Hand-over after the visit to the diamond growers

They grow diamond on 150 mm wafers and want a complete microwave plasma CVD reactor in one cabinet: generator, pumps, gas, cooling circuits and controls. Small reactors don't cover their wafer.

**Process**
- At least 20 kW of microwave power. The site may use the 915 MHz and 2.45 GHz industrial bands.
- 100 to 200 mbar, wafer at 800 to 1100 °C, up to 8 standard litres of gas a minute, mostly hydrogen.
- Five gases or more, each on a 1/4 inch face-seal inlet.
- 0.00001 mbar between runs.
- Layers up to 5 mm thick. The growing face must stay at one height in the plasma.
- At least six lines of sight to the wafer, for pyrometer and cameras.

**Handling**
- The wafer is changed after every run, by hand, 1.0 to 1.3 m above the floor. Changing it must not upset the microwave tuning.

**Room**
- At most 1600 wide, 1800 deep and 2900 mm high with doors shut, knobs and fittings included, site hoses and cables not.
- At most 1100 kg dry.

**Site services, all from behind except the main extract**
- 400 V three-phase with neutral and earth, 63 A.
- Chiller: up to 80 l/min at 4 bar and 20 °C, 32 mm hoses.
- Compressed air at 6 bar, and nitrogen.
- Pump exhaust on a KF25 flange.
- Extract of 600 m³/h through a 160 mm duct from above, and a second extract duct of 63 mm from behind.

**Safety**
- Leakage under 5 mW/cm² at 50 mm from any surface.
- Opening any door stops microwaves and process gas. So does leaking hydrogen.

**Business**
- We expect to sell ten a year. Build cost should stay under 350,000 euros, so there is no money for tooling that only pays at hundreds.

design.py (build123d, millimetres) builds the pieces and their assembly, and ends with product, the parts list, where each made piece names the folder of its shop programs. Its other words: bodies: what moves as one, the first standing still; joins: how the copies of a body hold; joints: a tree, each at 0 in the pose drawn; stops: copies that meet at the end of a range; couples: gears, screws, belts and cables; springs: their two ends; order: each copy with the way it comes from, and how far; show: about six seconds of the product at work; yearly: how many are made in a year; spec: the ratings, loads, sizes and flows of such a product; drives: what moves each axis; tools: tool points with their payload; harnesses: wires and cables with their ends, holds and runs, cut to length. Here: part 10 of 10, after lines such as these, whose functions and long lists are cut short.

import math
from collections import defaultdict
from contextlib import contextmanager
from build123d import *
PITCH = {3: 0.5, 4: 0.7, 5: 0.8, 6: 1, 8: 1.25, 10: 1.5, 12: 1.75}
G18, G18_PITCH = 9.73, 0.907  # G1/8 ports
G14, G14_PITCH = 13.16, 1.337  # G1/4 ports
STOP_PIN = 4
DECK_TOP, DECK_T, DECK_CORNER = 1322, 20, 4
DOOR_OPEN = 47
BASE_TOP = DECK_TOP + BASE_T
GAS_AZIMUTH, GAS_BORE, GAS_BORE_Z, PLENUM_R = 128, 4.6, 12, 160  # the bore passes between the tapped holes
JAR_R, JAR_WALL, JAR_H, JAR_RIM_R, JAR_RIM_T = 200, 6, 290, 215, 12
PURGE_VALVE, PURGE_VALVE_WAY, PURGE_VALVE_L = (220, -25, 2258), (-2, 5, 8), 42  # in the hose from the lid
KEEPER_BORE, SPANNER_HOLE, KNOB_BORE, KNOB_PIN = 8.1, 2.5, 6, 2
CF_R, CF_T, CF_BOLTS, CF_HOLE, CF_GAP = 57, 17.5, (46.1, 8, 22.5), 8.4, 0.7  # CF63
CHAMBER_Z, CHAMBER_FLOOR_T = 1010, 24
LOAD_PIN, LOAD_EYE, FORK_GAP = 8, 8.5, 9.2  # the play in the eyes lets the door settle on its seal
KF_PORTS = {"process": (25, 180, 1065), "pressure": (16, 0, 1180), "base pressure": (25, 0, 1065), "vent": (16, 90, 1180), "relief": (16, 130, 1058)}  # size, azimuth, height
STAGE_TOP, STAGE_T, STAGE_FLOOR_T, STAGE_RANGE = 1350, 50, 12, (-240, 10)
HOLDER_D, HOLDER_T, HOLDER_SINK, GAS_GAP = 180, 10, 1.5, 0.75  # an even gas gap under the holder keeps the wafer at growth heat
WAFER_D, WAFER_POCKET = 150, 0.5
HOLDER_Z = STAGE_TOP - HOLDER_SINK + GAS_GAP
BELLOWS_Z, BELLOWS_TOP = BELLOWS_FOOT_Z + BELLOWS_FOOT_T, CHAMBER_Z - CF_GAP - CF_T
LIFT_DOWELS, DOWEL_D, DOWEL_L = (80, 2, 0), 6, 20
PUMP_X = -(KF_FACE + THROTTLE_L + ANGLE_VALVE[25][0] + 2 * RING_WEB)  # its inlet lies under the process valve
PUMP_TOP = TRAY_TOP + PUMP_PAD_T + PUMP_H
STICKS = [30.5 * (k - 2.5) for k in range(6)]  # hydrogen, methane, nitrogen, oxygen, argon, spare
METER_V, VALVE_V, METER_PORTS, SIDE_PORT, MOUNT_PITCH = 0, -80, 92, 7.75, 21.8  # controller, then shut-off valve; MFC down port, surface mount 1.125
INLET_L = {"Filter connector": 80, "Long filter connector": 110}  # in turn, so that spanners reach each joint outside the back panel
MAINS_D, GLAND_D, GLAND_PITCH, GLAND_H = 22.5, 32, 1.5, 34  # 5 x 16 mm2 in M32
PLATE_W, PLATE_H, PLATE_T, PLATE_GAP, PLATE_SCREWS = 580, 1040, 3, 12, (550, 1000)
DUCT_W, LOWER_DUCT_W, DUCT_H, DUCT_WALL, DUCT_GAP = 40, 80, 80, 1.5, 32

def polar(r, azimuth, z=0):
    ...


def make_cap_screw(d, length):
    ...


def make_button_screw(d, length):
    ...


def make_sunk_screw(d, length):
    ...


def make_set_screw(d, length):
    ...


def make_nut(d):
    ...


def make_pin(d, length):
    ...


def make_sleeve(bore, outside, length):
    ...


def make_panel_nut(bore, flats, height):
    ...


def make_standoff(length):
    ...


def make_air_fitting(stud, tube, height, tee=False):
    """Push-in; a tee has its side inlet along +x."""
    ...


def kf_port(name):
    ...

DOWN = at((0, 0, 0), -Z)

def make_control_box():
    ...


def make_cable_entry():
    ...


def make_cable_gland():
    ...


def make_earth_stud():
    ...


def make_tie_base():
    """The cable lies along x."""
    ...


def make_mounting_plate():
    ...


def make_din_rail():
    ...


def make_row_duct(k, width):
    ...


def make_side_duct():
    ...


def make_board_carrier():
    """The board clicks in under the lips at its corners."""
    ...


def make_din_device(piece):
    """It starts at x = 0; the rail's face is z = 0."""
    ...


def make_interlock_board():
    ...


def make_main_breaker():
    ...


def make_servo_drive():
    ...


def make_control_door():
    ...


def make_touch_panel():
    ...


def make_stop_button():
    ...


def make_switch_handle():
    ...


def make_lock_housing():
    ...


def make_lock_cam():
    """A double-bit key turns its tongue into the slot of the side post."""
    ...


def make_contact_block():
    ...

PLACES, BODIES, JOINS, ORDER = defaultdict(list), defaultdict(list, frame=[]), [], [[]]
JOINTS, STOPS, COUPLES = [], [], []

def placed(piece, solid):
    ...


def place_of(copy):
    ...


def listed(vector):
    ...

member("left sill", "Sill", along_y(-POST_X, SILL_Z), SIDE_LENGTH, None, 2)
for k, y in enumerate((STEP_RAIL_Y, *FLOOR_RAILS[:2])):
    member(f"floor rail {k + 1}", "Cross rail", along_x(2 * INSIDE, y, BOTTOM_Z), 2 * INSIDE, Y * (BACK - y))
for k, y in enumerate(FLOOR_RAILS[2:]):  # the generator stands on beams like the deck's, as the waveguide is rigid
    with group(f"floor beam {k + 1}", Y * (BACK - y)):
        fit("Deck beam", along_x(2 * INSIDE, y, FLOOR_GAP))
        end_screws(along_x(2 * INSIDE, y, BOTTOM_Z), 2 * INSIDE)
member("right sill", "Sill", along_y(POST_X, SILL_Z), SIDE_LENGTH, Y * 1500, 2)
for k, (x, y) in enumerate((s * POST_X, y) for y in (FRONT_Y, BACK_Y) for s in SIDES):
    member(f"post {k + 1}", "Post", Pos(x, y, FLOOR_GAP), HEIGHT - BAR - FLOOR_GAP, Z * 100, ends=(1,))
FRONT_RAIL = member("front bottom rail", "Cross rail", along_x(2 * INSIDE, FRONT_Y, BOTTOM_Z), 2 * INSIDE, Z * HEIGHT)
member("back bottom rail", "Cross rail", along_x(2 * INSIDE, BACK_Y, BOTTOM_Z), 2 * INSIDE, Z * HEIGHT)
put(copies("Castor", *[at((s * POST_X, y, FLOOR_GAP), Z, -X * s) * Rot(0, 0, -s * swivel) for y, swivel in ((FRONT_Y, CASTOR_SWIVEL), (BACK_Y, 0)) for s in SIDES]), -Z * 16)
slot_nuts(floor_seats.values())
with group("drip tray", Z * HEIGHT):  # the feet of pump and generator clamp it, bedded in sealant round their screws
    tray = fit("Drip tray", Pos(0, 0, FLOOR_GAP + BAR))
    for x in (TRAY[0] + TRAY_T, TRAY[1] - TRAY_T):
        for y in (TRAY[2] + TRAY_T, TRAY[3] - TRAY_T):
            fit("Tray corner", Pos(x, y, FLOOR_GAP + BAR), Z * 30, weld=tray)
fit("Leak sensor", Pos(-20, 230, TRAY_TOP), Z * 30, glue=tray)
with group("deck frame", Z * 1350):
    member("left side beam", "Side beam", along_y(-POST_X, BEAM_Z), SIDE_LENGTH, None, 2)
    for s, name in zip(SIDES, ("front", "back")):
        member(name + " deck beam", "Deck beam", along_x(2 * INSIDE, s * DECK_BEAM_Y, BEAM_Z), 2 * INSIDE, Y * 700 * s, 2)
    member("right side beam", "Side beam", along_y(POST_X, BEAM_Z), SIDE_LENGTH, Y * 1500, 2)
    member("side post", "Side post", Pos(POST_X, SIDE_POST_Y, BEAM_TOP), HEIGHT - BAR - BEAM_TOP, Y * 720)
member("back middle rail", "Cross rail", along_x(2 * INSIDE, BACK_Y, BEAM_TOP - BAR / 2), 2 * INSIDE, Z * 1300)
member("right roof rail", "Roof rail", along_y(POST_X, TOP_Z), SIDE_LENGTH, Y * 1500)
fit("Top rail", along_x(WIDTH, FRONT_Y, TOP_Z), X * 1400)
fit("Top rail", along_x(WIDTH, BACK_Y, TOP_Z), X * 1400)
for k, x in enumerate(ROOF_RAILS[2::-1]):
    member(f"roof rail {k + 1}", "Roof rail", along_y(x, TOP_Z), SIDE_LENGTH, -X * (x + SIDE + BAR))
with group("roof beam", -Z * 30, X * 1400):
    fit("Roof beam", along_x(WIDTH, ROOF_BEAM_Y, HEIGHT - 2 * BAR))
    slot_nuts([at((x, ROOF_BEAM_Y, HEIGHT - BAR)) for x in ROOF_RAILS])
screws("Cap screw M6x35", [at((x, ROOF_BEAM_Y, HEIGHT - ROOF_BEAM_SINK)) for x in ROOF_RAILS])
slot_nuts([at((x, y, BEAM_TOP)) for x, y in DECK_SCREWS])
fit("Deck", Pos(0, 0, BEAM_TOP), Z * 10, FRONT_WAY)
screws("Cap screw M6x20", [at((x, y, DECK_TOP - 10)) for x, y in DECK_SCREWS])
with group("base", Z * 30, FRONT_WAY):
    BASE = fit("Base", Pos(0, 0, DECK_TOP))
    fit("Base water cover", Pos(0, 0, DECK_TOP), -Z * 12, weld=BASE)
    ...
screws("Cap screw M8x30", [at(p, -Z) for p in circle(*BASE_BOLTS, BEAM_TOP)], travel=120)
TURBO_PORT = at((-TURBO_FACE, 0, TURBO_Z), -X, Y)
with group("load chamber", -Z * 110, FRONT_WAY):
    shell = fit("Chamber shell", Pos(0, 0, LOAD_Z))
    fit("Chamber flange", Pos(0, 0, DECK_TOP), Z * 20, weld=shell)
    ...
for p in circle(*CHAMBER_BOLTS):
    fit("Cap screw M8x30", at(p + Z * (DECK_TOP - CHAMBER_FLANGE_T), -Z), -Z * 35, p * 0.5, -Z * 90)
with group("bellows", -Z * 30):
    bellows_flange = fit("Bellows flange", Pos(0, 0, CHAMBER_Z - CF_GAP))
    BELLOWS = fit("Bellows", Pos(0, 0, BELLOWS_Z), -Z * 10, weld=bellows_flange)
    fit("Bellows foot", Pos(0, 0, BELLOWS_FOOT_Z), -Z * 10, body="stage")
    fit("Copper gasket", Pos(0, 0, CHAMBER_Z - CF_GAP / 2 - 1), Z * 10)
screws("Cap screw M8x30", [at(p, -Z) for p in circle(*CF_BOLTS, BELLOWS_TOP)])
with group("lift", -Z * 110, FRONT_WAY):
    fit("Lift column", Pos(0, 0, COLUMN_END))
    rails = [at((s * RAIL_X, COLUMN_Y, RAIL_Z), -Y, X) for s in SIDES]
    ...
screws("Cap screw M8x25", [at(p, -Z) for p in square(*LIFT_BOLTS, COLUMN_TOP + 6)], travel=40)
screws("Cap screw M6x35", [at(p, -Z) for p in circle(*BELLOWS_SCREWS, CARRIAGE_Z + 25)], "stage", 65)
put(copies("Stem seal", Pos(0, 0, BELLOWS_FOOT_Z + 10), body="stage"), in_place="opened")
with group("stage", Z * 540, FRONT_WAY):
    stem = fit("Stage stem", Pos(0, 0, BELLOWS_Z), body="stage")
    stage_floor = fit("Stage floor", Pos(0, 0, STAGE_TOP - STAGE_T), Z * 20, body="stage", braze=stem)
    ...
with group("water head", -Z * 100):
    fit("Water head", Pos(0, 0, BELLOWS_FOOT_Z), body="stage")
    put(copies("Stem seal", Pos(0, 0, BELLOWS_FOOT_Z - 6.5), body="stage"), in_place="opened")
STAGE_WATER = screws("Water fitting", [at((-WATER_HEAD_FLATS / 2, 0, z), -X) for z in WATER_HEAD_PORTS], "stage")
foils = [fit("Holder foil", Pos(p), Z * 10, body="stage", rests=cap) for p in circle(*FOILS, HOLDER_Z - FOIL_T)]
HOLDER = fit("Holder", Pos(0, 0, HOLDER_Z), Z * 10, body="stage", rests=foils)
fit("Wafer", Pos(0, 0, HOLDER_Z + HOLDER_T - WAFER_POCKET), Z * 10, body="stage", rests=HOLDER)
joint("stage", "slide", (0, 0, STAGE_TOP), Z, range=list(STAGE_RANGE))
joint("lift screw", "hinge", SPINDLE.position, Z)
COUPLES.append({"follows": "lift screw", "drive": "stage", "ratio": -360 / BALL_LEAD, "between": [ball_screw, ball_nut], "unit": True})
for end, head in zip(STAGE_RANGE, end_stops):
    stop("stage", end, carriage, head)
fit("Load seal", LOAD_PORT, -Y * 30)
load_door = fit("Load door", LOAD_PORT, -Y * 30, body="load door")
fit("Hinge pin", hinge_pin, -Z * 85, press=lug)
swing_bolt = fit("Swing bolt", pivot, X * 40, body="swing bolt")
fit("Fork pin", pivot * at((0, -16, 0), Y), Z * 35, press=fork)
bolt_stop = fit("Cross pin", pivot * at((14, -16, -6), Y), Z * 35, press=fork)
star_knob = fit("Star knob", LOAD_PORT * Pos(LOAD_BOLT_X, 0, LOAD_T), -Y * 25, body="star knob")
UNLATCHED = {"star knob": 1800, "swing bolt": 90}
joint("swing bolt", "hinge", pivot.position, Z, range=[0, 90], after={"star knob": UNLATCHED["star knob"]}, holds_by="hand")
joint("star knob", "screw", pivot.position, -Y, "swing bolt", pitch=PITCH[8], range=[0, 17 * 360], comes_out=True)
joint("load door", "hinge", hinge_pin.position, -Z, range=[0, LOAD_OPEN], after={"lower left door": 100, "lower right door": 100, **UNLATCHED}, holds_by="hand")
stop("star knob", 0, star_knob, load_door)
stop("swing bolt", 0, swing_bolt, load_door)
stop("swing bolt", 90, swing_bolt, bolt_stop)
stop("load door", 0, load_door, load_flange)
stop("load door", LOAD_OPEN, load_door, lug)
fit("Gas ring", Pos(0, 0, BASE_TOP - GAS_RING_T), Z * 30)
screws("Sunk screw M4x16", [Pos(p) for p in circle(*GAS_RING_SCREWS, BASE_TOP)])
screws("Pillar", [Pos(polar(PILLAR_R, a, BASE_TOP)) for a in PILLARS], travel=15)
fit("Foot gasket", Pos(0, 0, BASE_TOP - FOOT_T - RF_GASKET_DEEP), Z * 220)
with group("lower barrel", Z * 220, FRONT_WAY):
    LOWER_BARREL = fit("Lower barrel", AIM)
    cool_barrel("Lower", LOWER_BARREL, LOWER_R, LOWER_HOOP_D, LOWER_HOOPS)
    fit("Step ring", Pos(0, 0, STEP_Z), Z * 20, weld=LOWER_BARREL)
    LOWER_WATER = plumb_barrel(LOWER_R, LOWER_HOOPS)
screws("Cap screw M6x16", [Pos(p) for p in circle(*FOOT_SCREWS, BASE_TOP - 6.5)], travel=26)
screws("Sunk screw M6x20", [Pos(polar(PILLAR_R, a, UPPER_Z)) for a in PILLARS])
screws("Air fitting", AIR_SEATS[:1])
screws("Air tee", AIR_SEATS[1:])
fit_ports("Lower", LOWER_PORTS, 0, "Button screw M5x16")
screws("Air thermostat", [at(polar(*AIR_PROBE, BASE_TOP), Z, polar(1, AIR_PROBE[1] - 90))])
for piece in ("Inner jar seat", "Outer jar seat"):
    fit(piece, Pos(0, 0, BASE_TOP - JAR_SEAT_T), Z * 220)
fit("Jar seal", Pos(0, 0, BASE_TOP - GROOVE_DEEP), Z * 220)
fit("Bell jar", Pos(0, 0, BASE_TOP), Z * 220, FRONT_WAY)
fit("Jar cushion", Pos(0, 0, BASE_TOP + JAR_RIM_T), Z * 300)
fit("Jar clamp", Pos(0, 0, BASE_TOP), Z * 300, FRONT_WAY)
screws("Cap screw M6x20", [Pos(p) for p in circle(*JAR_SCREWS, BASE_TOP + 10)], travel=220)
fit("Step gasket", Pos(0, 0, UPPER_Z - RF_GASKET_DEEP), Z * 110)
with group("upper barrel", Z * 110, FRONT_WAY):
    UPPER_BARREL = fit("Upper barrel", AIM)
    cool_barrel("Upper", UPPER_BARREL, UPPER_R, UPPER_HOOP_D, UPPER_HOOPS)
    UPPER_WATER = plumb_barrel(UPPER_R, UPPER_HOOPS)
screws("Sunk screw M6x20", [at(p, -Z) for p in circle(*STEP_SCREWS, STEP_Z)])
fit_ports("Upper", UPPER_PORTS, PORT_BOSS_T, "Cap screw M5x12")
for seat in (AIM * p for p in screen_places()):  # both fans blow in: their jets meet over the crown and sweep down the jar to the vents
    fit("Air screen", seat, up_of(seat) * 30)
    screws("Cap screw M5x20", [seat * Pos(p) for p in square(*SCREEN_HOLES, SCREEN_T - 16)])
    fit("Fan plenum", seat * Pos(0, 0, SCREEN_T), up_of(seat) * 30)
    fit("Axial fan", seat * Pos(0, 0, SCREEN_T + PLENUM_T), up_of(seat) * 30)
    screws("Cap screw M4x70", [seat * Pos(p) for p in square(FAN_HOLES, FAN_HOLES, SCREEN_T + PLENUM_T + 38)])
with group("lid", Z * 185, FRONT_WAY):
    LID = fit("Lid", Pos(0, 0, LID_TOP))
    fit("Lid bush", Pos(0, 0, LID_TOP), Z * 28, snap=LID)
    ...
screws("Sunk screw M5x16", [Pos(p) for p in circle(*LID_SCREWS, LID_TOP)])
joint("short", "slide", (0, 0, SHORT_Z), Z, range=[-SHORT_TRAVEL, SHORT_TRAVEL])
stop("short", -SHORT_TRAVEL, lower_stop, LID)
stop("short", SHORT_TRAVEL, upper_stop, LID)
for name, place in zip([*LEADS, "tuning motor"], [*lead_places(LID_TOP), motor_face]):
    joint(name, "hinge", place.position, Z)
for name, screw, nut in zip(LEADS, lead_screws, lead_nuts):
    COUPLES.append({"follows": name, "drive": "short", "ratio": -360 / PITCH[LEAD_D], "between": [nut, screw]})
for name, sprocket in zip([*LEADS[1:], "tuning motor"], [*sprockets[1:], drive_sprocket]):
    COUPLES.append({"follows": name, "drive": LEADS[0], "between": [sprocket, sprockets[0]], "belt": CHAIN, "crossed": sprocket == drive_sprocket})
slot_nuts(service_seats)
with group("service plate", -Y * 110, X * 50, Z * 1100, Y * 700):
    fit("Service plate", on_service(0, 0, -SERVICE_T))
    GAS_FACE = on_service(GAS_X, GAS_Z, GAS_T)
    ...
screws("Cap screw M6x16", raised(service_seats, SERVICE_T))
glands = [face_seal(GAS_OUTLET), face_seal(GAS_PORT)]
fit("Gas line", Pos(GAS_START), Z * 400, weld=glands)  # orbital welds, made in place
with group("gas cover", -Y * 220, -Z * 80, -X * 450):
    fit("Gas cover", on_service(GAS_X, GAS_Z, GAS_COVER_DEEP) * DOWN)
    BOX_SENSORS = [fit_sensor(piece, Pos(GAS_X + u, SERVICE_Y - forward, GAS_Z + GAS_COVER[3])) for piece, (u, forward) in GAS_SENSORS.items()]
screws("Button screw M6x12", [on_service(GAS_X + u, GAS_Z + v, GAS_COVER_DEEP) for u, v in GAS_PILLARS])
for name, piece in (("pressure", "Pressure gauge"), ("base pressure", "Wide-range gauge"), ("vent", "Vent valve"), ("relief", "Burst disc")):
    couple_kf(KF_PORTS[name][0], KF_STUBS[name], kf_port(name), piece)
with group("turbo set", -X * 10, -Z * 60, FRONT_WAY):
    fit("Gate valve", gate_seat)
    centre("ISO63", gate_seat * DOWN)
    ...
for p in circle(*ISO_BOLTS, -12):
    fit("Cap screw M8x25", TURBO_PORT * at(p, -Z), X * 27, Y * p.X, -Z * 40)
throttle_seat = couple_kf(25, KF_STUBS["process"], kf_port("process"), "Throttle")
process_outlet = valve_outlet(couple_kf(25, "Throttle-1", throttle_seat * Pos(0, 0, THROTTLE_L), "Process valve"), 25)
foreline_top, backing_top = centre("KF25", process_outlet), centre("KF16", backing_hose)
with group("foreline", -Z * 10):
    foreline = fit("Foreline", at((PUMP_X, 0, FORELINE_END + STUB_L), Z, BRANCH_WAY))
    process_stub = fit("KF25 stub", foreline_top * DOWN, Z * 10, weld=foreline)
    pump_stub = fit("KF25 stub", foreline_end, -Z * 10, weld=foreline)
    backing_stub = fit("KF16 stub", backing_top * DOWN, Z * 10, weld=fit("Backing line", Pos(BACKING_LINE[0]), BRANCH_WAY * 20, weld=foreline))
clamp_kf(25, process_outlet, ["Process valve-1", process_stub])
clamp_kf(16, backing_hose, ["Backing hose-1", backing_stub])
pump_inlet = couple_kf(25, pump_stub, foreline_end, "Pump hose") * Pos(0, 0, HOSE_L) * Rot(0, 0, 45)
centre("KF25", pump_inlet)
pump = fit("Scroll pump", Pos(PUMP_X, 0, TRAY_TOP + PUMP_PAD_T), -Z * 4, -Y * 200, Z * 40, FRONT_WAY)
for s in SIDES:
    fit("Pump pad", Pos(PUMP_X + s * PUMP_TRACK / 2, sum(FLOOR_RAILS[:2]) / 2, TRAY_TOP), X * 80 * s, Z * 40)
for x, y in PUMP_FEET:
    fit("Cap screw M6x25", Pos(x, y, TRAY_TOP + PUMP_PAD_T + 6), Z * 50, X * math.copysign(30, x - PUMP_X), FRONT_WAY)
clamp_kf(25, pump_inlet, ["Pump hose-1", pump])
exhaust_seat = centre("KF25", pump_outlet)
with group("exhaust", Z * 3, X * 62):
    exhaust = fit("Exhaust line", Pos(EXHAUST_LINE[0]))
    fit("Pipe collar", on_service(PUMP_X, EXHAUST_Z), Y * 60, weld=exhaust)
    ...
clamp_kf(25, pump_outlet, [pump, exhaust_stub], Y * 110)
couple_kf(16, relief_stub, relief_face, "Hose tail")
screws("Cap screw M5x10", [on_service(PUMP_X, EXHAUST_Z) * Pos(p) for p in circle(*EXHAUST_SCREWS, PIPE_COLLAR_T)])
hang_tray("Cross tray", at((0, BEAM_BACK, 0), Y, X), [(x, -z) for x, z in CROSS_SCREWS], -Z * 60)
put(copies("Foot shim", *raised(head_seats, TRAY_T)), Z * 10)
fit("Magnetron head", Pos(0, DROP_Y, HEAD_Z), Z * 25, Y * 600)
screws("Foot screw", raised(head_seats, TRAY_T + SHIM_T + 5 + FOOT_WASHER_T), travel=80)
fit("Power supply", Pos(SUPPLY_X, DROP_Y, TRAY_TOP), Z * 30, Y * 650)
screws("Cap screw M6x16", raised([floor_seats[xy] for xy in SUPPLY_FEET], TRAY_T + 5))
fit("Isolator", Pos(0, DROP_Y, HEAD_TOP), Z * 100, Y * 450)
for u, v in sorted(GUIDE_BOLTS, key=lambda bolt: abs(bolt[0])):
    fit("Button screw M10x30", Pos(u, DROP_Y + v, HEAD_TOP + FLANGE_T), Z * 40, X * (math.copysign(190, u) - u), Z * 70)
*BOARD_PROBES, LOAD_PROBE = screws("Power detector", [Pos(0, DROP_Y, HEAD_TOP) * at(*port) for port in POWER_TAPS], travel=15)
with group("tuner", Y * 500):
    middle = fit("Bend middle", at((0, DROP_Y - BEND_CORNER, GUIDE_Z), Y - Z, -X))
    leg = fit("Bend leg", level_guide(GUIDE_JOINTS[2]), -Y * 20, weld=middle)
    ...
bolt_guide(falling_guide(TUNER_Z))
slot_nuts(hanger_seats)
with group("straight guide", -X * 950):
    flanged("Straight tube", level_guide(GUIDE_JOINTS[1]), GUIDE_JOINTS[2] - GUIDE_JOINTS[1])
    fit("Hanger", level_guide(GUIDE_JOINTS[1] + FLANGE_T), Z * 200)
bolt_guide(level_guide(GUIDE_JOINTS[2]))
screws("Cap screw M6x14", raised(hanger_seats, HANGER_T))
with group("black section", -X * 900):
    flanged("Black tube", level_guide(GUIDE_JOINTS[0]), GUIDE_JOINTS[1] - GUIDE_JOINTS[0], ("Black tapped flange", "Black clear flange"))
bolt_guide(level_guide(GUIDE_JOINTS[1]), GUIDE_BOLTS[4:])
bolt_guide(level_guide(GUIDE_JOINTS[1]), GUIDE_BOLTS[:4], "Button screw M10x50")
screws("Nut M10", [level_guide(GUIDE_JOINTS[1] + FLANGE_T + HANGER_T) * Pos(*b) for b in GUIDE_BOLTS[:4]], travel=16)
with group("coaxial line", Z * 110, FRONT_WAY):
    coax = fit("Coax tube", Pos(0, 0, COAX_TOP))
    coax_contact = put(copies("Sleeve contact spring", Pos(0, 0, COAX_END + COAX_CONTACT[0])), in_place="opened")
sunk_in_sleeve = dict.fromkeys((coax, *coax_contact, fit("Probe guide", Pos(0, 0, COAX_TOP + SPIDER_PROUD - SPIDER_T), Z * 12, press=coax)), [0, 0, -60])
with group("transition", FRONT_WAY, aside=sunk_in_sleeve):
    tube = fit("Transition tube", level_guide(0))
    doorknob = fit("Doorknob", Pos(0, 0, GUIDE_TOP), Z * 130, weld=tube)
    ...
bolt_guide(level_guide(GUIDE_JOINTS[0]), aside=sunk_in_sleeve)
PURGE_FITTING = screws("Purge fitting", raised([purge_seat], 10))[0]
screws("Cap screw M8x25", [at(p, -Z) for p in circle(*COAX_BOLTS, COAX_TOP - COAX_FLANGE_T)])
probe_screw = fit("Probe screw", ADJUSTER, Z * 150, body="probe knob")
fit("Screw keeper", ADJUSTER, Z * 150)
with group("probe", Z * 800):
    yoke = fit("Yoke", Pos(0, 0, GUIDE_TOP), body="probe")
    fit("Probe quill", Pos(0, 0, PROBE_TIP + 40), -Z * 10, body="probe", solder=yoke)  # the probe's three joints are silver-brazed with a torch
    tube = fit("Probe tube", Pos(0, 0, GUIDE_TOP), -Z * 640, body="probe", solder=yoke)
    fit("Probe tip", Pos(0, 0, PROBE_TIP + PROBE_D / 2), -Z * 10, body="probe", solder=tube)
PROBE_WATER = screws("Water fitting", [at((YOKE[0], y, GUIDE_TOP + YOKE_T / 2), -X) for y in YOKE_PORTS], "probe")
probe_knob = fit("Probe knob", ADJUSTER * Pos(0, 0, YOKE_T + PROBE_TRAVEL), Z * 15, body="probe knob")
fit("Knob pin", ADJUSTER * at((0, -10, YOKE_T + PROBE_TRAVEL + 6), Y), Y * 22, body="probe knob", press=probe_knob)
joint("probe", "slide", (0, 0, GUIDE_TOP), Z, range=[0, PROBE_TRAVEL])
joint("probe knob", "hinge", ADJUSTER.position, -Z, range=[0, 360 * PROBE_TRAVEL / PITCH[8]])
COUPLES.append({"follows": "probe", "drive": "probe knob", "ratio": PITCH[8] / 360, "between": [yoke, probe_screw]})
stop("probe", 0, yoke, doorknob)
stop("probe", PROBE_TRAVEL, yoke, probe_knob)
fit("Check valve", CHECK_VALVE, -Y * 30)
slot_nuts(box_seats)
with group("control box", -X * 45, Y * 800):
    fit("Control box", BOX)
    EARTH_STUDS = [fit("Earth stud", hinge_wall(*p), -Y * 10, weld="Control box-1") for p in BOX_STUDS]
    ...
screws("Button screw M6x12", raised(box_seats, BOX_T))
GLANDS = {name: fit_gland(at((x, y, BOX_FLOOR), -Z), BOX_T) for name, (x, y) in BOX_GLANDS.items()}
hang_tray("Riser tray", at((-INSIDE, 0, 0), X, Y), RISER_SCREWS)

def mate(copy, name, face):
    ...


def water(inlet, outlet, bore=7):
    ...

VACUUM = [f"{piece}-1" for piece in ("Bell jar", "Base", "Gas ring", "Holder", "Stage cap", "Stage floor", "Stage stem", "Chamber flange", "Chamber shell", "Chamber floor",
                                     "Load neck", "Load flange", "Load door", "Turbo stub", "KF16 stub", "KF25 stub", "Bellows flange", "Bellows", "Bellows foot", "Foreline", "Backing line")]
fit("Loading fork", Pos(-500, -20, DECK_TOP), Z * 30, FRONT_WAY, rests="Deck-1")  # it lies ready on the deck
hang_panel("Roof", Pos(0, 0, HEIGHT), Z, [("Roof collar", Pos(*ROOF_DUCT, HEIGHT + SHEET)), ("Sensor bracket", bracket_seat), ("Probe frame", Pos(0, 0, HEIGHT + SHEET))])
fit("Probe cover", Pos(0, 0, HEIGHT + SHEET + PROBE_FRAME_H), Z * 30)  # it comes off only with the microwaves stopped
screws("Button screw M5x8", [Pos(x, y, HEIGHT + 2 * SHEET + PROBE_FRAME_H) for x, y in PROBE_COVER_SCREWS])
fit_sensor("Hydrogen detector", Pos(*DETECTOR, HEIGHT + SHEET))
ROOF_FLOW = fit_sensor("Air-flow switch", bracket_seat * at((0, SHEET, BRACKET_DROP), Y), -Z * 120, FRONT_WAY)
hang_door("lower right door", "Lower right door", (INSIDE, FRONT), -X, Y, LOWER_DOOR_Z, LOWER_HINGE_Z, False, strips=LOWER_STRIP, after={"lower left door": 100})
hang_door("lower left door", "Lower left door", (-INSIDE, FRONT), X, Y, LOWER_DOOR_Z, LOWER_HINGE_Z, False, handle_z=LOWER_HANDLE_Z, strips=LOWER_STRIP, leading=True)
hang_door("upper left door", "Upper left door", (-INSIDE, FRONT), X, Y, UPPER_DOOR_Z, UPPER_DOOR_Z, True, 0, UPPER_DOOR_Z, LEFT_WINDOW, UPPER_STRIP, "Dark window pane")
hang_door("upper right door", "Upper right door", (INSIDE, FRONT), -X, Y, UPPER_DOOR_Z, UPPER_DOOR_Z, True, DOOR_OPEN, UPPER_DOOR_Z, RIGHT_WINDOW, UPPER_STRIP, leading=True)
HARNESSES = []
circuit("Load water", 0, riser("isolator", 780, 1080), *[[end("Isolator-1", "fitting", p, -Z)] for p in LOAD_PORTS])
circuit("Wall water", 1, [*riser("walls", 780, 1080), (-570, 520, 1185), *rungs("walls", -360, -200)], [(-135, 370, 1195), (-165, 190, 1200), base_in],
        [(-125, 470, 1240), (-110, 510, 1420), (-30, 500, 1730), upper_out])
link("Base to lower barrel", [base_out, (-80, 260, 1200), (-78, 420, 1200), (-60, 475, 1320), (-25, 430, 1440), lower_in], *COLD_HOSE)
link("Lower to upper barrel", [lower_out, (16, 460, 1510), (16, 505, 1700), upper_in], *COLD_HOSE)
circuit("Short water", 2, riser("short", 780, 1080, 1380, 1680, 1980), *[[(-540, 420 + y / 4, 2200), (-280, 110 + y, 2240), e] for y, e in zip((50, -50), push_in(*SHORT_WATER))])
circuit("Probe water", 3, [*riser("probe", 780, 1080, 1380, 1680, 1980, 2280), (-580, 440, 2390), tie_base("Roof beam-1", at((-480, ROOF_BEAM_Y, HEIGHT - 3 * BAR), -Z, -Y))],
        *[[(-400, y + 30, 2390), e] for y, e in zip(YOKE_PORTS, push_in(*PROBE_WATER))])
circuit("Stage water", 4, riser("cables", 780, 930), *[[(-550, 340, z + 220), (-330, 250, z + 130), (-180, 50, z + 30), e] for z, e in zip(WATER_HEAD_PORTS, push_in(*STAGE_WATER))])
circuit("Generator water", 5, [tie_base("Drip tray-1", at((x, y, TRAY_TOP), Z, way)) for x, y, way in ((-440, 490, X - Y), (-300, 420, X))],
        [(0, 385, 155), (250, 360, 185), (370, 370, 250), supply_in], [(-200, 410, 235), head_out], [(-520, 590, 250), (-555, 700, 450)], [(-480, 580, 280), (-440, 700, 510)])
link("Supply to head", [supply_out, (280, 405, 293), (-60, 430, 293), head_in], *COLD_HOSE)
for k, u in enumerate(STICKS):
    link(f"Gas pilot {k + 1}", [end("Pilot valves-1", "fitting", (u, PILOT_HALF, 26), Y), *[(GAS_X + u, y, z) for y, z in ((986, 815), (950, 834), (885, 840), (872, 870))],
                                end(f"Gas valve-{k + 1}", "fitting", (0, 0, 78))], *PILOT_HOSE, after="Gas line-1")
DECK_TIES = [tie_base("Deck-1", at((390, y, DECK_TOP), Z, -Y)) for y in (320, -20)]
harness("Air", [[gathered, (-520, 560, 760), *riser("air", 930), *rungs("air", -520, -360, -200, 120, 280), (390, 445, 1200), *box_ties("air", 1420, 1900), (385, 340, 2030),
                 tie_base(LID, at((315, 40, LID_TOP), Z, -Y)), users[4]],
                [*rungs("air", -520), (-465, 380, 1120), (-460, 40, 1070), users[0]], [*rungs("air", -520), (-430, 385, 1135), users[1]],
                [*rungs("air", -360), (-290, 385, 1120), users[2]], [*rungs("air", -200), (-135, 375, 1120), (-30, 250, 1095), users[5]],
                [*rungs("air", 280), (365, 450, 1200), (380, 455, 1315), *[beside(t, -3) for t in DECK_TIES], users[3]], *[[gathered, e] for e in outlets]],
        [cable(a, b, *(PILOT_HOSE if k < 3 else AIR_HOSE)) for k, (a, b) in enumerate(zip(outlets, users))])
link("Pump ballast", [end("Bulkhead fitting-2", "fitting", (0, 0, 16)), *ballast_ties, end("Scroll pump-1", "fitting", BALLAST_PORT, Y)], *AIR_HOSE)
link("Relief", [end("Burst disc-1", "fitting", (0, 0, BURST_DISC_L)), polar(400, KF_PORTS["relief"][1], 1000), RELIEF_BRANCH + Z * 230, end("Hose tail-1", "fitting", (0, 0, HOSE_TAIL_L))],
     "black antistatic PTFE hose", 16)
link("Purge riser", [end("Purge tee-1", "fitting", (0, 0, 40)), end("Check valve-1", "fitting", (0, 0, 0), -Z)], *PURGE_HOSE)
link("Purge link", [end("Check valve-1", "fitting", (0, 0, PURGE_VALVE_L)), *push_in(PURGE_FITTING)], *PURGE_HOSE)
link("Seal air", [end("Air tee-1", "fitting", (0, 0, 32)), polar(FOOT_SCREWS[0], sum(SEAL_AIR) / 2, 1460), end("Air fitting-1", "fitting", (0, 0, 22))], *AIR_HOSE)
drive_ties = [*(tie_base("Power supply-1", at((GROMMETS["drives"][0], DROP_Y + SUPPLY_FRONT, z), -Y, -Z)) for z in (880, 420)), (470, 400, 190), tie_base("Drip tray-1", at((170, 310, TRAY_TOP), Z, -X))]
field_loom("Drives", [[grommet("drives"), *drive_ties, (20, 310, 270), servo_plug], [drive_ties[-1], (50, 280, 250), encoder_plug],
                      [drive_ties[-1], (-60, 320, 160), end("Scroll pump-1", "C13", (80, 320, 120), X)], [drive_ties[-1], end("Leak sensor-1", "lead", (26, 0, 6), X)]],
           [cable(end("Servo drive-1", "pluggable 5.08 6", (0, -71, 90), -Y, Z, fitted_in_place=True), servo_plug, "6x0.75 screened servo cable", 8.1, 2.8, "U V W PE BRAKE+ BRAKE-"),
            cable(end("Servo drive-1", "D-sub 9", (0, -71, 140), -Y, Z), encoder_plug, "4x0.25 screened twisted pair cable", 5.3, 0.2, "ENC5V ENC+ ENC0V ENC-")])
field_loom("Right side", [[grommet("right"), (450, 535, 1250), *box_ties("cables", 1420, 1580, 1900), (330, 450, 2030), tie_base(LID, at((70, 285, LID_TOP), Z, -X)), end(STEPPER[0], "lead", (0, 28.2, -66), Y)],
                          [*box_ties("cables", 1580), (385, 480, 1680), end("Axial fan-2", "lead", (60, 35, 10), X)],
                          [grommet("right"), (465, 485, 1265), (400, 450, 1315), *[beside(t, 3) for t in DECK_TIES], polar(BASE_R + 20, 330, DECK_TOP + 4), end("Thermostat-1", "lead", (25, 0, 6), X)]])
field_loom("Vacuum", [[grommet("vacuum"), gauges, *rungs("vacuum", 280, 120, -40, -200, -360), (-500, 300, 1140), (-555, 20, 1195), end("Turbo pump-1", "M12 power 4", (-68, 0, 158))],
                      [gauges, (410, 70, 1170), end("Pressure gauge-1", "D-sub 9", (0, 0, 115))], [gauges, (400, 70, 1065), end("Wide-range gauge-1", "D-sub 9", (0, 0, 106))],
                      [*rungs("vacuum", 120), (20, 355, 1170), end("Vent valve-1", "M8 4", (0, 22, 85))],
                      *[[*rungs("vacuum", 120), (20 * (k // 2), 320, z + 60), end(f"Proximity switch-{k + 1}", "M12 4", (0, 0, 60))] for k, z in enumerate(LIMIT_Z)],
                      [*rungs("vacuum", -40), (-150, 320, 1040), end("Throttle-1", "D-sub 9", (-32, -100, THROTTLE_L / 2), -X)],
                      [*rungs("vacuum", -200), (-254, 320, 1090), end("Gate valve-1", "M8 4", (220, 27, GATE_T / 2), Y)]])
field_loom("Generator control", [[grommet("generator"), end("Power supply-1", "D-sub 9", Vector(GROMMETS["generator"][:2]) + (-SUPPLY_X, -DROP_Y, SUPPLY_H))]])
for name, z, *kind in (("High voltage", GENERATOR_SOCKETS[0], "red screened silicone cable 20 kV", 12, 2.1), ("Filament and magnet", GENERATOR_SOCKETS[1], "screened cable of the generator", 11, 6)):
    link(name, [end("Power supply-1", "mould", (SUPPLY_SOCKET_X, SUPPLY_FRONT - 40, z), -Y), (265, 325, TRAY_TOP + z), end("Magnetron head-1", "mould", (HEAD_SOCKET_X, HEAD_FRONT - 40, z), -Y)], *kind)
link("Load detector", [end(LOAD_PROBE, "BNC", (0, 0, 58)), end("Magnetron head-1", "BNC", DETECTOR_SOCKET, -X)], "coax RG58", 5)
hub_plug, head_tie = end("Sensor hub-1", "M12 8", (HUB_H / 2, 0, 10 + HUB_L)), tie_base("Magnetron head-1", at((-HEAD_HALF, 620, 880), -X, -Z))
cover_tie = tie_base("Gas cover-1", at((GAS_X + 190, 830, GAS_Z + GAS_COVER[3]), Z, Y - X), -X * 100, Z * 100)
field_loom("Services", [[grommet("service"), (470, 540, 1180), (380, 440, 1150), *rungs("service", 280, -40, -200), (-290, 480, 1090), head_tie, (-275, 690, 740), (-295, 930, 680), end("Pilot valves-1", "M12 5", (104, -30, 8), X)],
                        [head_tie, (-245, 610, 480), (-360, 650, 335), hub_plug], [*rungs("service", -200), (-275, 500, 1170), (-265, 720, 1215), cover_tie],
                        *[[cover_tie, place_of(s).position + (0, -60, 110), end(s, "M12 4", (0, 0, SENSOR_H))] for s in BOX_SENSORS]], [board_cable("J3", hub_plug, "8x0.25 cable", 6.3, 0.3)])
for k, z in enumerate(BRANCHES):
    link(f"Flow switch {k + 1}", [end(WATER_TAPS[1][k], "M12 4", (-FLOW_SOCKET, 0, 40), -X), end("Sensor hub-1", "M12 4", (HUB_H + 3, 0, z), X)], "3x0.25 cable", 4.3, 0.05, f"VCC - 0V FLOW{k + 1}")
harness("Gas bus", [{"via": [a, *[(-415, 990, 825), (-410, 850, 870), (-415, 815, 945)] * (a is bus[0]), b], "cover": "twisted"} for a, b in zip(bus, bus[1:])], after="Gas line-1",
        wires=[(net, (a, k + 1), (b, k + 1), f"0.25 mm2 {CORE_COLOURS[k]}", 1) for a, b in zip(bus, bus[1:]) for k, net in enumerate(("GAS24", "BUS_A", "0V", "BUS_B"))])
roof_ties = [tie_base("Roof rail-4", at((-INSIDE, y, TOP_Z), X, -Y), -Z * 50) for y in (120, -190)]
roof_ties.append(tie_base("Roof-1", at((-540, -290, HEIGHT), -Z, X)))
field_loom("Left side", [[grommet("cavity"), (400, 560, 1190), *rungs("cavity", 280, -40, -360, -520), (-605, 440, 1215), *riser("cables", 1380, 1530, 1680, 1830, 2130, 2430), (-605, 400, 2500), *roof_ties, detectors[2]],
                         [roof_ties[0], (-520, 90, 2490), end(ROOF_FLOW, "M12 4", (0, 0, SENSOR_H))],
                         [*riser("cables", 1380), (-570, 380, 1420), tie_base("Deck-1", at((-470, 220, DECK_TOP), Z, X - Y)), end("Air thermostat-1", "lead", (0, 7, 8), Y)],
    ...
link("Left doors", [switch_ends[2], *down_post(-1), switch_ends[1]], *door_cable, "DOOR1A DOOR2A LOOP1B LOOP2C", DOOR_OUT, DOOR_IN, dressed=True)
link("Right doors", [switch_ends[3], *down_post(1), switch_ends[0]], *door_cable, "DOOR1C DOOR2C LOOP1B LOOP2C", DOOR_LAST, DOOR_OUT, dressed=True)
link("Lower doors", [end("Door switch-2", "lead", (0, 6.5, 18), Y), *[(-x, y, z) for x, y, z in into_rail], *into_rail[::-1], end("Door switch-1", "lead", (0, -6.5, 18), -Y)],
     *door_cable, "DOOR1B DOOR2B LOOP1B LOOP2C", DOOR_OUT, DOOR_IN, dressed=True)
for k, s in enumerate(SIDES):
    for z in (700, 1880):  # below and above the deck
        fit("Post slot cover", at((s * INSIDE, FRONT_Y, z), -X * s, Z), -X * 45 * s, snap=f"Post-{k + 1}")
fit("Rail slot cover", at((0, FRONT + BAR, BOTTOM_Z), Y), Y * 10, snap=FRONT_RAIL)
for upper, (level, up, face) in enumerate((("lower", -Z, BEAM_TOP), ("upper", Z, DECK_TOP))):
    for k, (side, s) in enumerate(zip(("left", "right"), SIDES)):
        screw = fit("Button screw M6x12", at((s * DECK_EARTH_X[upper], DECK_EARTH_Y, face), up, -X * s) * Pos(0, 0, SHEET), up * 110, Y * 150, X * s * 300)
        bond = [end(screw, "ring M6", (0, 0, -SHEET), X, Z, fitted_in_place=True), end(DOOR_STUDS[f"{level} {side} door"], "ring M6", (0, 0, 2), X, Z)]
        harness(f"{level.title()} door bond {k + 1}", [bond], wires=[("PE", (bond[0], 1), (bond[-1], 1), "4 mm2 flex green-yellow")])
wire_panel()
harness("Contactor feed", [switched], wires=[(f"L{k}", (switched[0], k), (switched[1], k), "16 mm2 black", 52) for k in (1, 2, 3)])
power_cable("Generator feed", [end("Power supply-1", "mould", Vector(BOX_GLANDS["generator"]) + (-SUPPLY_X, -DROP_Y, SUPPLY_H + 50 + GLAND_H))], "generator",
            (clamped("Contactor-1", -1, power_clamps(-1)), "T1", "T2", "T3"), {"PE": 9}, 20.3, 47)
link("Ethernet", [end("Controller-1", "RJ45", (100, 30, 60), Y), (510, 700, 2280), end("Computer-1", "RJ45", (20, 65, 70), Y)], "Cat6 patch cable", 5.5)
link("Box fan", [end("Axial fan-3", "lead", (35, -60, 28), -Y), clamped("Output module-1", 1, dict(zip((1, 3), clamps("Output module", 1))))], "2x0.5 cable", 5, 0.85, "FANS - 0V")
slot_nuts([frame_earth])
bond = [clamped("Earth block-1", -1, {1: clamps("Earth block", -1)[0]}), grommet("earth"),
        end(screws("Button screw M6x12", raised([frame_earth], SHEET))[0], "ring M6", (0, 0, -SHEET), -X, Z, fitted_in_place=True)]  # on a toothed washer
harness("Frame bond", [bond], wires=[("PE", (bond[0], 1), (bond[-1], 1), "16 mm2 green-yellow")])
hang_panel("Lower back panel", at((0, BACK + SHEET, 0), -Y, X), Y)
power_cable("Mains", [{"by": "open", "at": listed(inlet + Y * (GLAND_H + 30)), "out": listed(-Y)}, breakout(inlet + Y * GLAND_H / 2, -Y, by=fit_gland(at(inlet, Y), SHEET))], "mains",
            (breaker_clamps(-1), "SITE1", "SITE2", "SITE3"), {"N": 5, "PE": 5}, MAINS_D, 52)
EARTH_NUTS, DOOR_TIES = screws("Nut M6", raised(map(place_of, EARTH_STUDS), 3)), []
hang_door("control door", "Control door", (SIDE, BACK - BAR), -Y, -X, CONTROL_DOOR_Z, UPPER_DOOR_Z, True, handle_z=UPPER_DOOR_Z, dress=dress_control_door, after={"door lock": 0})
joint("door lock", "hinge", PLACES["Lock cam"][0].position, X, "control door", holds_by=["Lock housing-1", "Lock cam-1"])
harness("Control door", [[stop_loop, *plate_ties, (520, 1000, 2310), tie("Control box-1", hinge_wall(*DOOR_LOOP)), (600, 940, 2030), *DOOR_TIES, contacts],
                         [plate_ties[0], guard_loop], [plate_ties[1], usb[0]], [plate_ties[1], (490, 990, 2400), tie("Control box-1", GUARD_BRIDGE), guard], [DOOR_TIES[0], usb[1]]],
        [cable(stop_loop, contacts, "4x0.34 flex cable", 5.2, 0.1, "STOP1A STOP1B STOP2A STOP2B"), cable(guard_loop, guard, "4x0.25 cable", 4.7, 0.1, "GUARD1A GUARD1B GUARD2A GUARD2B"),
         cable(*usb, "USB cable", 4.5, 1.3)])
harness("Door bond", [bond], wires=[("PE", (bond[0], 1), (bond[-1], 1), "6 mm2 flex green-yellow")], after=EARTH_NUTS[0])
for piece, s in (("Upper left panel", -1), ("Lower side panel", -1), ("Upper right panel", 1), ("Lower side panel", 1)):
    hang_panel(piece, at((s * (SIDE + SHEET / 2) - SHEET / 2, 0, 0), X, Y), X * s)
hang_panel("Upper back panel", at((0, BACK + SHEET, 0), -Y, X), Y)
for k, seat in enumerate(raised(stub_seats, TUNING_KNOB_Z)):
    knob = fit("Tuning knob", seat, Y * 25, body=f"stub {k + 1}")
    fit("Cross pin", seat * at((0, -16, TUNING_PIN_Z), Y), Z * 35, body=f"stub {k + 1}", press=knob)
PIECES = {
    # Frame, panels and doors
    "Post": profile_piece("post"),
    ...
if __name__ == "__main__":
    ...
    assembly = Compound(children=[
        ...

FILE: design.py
        *placed("Purge tee", make_air_fitting(G14, 10, 40, tee=True)),  # Purge tee
        *placed("Air tee", make_air_fitting(G18, 6, 32, tee=True)),  # Air tee
        *placed("Air fitting", make_air_fitting(G18, 6, 22)),  # Air fitting
        *placed("Check valve", make_sleeve(6, 18, PURGE_VALVE_L)),  # Check valve
        *placed("Control box", make_control_box()),  # Control box
        *placed("Control door", make_control_door()),  # Control door
        *placed("Mounting plate", make_mounting_plate()),  # Mounting plate
        *placed("Interlock board", make_interlock_board()),  # Interlock board
        *placed("DIN rail", make_din_rail()),  # DIN rail
        *placed("End bracket", make_din_device("End bracket")),  # End bracket
        *placed("Controller", make_din_device("Controller")),  # Controller
        *placed("Input module", make_din_device("Input module")),  # Input module
        *placed("Output module", make_din_device("Output module")),  # Output module
        *placed("Stepper drive", make_din_device("Stepper drive")),  # Stepper drive
        *placed("Safety relay", make_din_device("Safety relay")),  # Safety relay
        *placed("Computer", make_din_device("Computer")),  # Computer
        *placed("Pump relay", make_din_device("Pump relay")),  # Pump relay
        *placed("Breaker", make_din_device("Breaker")),  # Breaker
        *placed("Low-voltage supply", make_din_device("Low-voltage supply")),  # Low-voltage supply
        *placed("Battery module", make_din_device("Battery module")),  # Battery module
        *placed("Fuse module", make_din_device("Fuse module")),  # Fuse module
        *placed("Terminal row", make_din_device("Terminal row")),  # Terminal row
        *placed("Board carrier", make_board_carrier()),  # Board carrier
        *placed("Earth block", make_din_device("Earth block")),  # Earth block
        *placed("Neutral block", make_din_device("Neutral block")),  # Neutral block
        *placed("Contactor", make_din_device("Contactor")),  # Contactor
        *placed("Upper duct", make_row_duct(0, DUCT_W)),  # Upper duct
        *placed("Lower duct", make_row_duct(1, LOWER_DUCT_W)),  # Lower duct
        *placed("Side duct", make_side_duct()),  # Side duct
        *placed("Main breaker", make_main_breaker()),  # Main breaker
        *placed("Servo drive", make_servo_drive()),  # Servo drive
        *placed("Cable entry", make_cable_entry()),  # Cable entry
        *placed("Tie base", make_tie_base()),  # Tie base
        *placed("Plate standoff", make_standoff(PLATE_GAP)),  # Plate standoff
        *placed("Earth stud", make_earth_stud()),  # Earth stud
        *placed("Cable gland", make_cable_gland()),  # Cable gland
        *placed("Gland lock nut", make_panel_nut(GLAND_D, 41, 7)),  # Gland lock nut
        *placed("Touch panel", make_touch_panel()),  # Touch panel
        *placed("Stop button", make_stop_button()),  # Stop button
        *placed("Contact block", make_contact_block()),  # Contact block
        *placed("Switch handle", make_switch_handle()),  # Switch handle
        *placed("Lock housing", make_lock_housing()),  # Lock housing
        *placed("Lock cam", make_lock_cam()),  # Lock cam
        *placed("Ring nut", make_panel_nut(22, 27, 5)),  # Ring nut
        *placed("Dowel", make_pin(DOWEL_D, DOWEL_L)),  # Dowel
        *placed("Hinge pin", make_pin(LOAD_PIN, 80)),  # Hinge pin
        *placed("Fork pin", make_pin(LOAD_PIN, 32)),  # Fork pin
        *placed("Cross pin", make_pin(STOP_PIN, 32)),  # Cross pin
        *placed("Spindle pin", make_pin(STOP_PIN, 40)),  # Spindle pin
        *placed("Stop pin", make_pin(STOP_PIN, 20)),  # Stop pin
        *placed("Knob pin", make_pin(KNOB_PIN, 20)),  # Knob pin
        *placed("Nut M4", make_nut(4)),  # Nut M4
        *placed("Nut M5", make_nut(5)),  # Nut M5
        *placed("Nut M6", make_nut(6)),  # Nut M6
        *placed("Nut M10", make_nut(10)),  # Nut M10
        *placed("Button screw M5x8", make_button_screw(5, 8)),  # Button screw M5x8
        *placed("Button screw M5x16", make_button_screw(5, 16)),  # Button screw M5x16
        *placed("Button screw M6x12", make_button_screw(6, 12)),  # Button screw M6x12
        *placed("Button screw M8x25", make_button_screw(8, 25)),  # Button screw M8x25
        *placed("Button screw M10x30", make_button_screw(10, 30)),  # Button screw M10x30
        *placed("Button screw M10x50", make_button_screw(10, 50)),  # Button screw M10x50
        *placed("Cap screw M4x8", make_cap_screw(4, 8)),  # Cap screw M4x8
        *placed("Cap screw M4x10", make_cap_screw(4, 10)),  # Cap screw M4x10
        *placed("Cap screw M4x12", make_cap_screw(4, 12)),  # Cap screw M4x12
        *placed("Cap screw M4x16", make_cap_screw(4, 16)),  # Cap screw M4x16
        *placed("Cap screw M4x30", make_cap_screw(4, 30)),  # Cap screw M4x30
        *placed("Cap screw M4x45", make_cap_screw(4, 45)),  # Cap screw M4x45
        *placed("Cap screw M4x70", make_cap_screw(4, 70)),  # Cap screw M4x70
        *placed("Cap screw M5x10", make_cap_screw(5, 10)),  # Cap screw M5x10
        *placed("Cap screw M5x12", make_cap_screw(5, 12)),  # Cap screw M5x12
        *placed("Cap screw M5x16", make_cap_screw(5, 16)),  # Cap screw M5x16
        *placed("Cap screw M5x20", make_cap_screw(5, 20)),  # Cap screw M5x20
        *placed("Cap screw M5x30", make_cap_screw(5, 30)),  # Cap screw M5x30
        *placed("Cap screw M6x14", make_cap_screw(6, 14)),  # Cap screw M6x14
        *placed("Cap screw M6x16", make_cap_screw(6, 16)),  # Cap screw M6x16
        *placed("Cap screw M6x20", make_cap_screw(6, 20)),  # Cap screw M6x20
        *placed("Cap screw M6x25", make_cap_screw(6, 25)),  # Cap screw M6x25
        *placed("Cap screw M6x35", make_cap_screw(6, 35)),  # Cap screw M6x35
        *placed("Cap screw M8x16", make_cap_screw(8, 16)),  # Cap screw M8x16
        *placed("Cap screw M8x25", make_cap_screw(8, 25)),  # Cap screw M8x25
        *placed("Cap screw M8x30", make_cap_screw(8, 30)),  # Cap screw M8x30
        *placed("Set screw M5x8", make_set_screw(5, 8)),  # Set screw M5x8
        *placed("Set screw M5x12", make_set_screw(5, 12)),  # Set screw M5x12
        *placed("Sunk screw M4x8", make_sunk_screw(4, 8)),  # Sunk screw M4x8
        *placed("Sunk screw M4x16", make_sunk_screw(4, 16)),  # Sunk screw M4x16
        *placed("Sunk screw M5x12", make_sunk_screw(5, 12)),  # Sunk screw M5x12
        *placed("Sunk screw M5x16", make_sunk_screw(5, 16)),  # Sunk screw M5x16
        *placed("Sunk screw M6x16", make_sunk_screw(6, 16)),  # Sunk screw M6x16
        *placed("Sunk screw M6x20", make_sunk_screw(6, 20)),  # Sunk screw M6x20
    ])

# Supplies, loads and their cables
# Site, 400 V three-phase, 63 A: Mains (5 x 16 mm2), main breaker, Contactor feed, contactor, Generator feed (4 x 16 mm2, 47 A), power supply.
# Power supply, 14 kV 2.1 A, filament and magnet: High voltage, and Filament and magnet, to the magnetron head; set through Generator control.
#   The head reads the power that comes back into the isolator's load (Load detector).
# 230 V, breaker 1 (6 A): pump relay, Drives, scroll pump (2.5 A).
# 230 V, breaker 2 (6 A): servo drive, Drives, lift servo with brake (2.8 A); its encoder has a screened cable of its own.
# 230 V, breaker 3 (6 A): low-voltage supply (24 V 20 A), battery module, fuse module, and from its channels:
#   controller, input and output modules, computer, safety relay and interlock board (Mounting plate); touch panel (Control door);
#   stepper drive to the tuning motor (3 A), and the right cavity fan (Right side); left cavity fan (Left side); box fan (Box fan);
#   turbo pump (4.6 A), throttle, vent valve, both gauges, gate position and the stage's three switches (Vacuum); leak sensor (Drives);
#   pilot valves (Services) and, through them, six flow controllers (Gas bus); pyrometer and the short's home switch (Left side).
# Interlock board: six flow switches (Flow switch 1 to 6, sensor hub, Services); the roof's hydrogen detector, and forward and reflected power from the isolator (Left side).
# Safety relay: stop button and the control door's switch (Control door); the four front door switches (Left side, Left, Right and Lower doors) in series
#   with the base's thermostat (Right side) and the board's relay. Any of these drops all three outputs: SAFE24 (servo torque, stepper supply), MW_ON (contactor) and GAS_ON (the gas valves' pilots).
#   MW_ON and GAS_ON also need PUMPED (gauge relay, under 300 mbar, so the load door is shut), STAGE_IN, DRY, FAN1_OK, FAN2_OK, NO_H2 (gas box detector, Services)
#   and AIR_OK (in series: the air-flow switches of gas box and roof duct, and the thermostat in the jar's air; Services, Left side).
# Neutral: neutral block to the three breakers, whose phases come from the line side of the contactor; all in 16 mm2, as the main breaker guards them.
# Earth: earth block to box, generator, frame (Frame bond) and control door (Door bond); deck to each front door (Lower and Upper door bond).
product = {
    "name": "Microwave plasma CVD diamond reactor, 915 MHz, 25 kW",
    "yearly": 10,
    "pieces": PIECES,
    "bodies": dict(BODIES),
    "joins": JOINS,
    "joints": JOINTS,
    "stops": STOPS,
    "couples": COUPLES,
    "springs": [{"copy": BELLOWS, "from": ["frame", [0, 0, BELLOWS_TOP]], "to": ["stage", [0, 0, BELLOWS_Z]]}],
    "drives": [{"joint": "stage", "by": SERVO, "rated": 1400, "peak": 4200, "speed": 20, "brake": True},  # 1.27 N m on a lead of 5, at 90%
               {"joint": "short", "by": STEPPER, "rated": 1000, "peak": 1350, "speed": 3.5, "brake": False}],  # 1.4 N m at 120 rpm on self-locking M12 screws, at 20%
    "tools": [{"on": HOLDER, "at": [0, 0, HOLDER_Z + HOLDER_T], "payload_kg": 1}],
    "order": ORDER[0],
    "harnesses": HARNESSES,
    "show": [{"move": {"lower left door": 25}, "seconds": 0.3},
             {"move": {"upper right door": 110 - DOOR_OPEN, "upper left door": 110, "lower left door": 110, "lower right door": 110}, "seconds": 1},
             {"move": {"stage": STAGE_RANGE[0], "star knob": UNLATCHED["star knob"]}, "seconds": 1},
             {"move": {"swing bolt": UNLATCHED["swing bolt"]}, "seconds": 0.3},
             {"move": {"load door": 110}, "seconds": 0.7},
             {"move": {"load door": 0}, "seconds": 0.6},
             {"move": {"swing bolt": 0}, "seconds": 0.3},
             {"move": {"stage": 0, "star knob": 0}, "seconds": 1},
             {"move": {"short": 25, "probe knob": 360 * 20 / PITCH[8], "stub 2": 720}, "seconds": 1.2}],
    "spec": {
        "grams": 950000,
        "volts": 400, "watts": 36000, "wafer": WAFER_D, "range_c": [800, 1100],
        "vacuum": VACUUM, "mbar": 1e-6, "meets": ["H2 plasma", "CH4", "O2 plasma"],
        "mates": [mate("Chamber floor-1", "CF63 flange", Pos(0, 0, CHAMBER_Z) * DOWN), mate("Bellows flange-1", "CF63 flange", Pos(0, 0, CHAMBER_Z - CF_GAP)),
                  mate("Turbo stub-1", "ISO-F63 flange", TURBO_PORT), mate(EXHAUST_PORT, "KF25 flange", place_of(EXHAUST_PORT)),
                  *(mate(KF_STUBS[name], f"KF{size} flange", kf_port(name)) for name, (size, _, _) in KF_PORTS.items()),
                  mate(GAS_INLETS[0], "face seal 1/4 male", place_of(GAS_INLETS[0]) * Pos(0, 0, INLET_L["Filter connector"])),
                  mate("Gas manifold-1", "surface mount 1.125 base", GAS_FACE * Pos(STICKS[0], VALVE_V)),
                  mate("Gas manifold-1", "MFC down port base", GAS_FACE * Pos(STICKS[0], METER_V)), [HOLDER, "wafer pocket 150"]],
        "flows": [*(water(*(place_of(copy).position for copy in pair)) for pair in (BASE_WATER, LOWER_WATER, UPPER_WATER, SHORT_WATER, STAGE_WATER, PROBE_WATER)),
                  {"of": "hydrogen", "bar": 2, "in": listed(place_of(GAS_INLETS[0]).position), "out": listed(polar(PLENUM_R, GAS_AZIMUTH + 180, DECK_TOP + GAS_BORE_Z + 3)), "bore": 3},
                  {"of": "vacuum", "in": [0, 0, BASE_TOP + JAR_H / 2], "out": [PUMP_X, 0, PUMP_TOP - 10], "bore": 10}],
    },
}
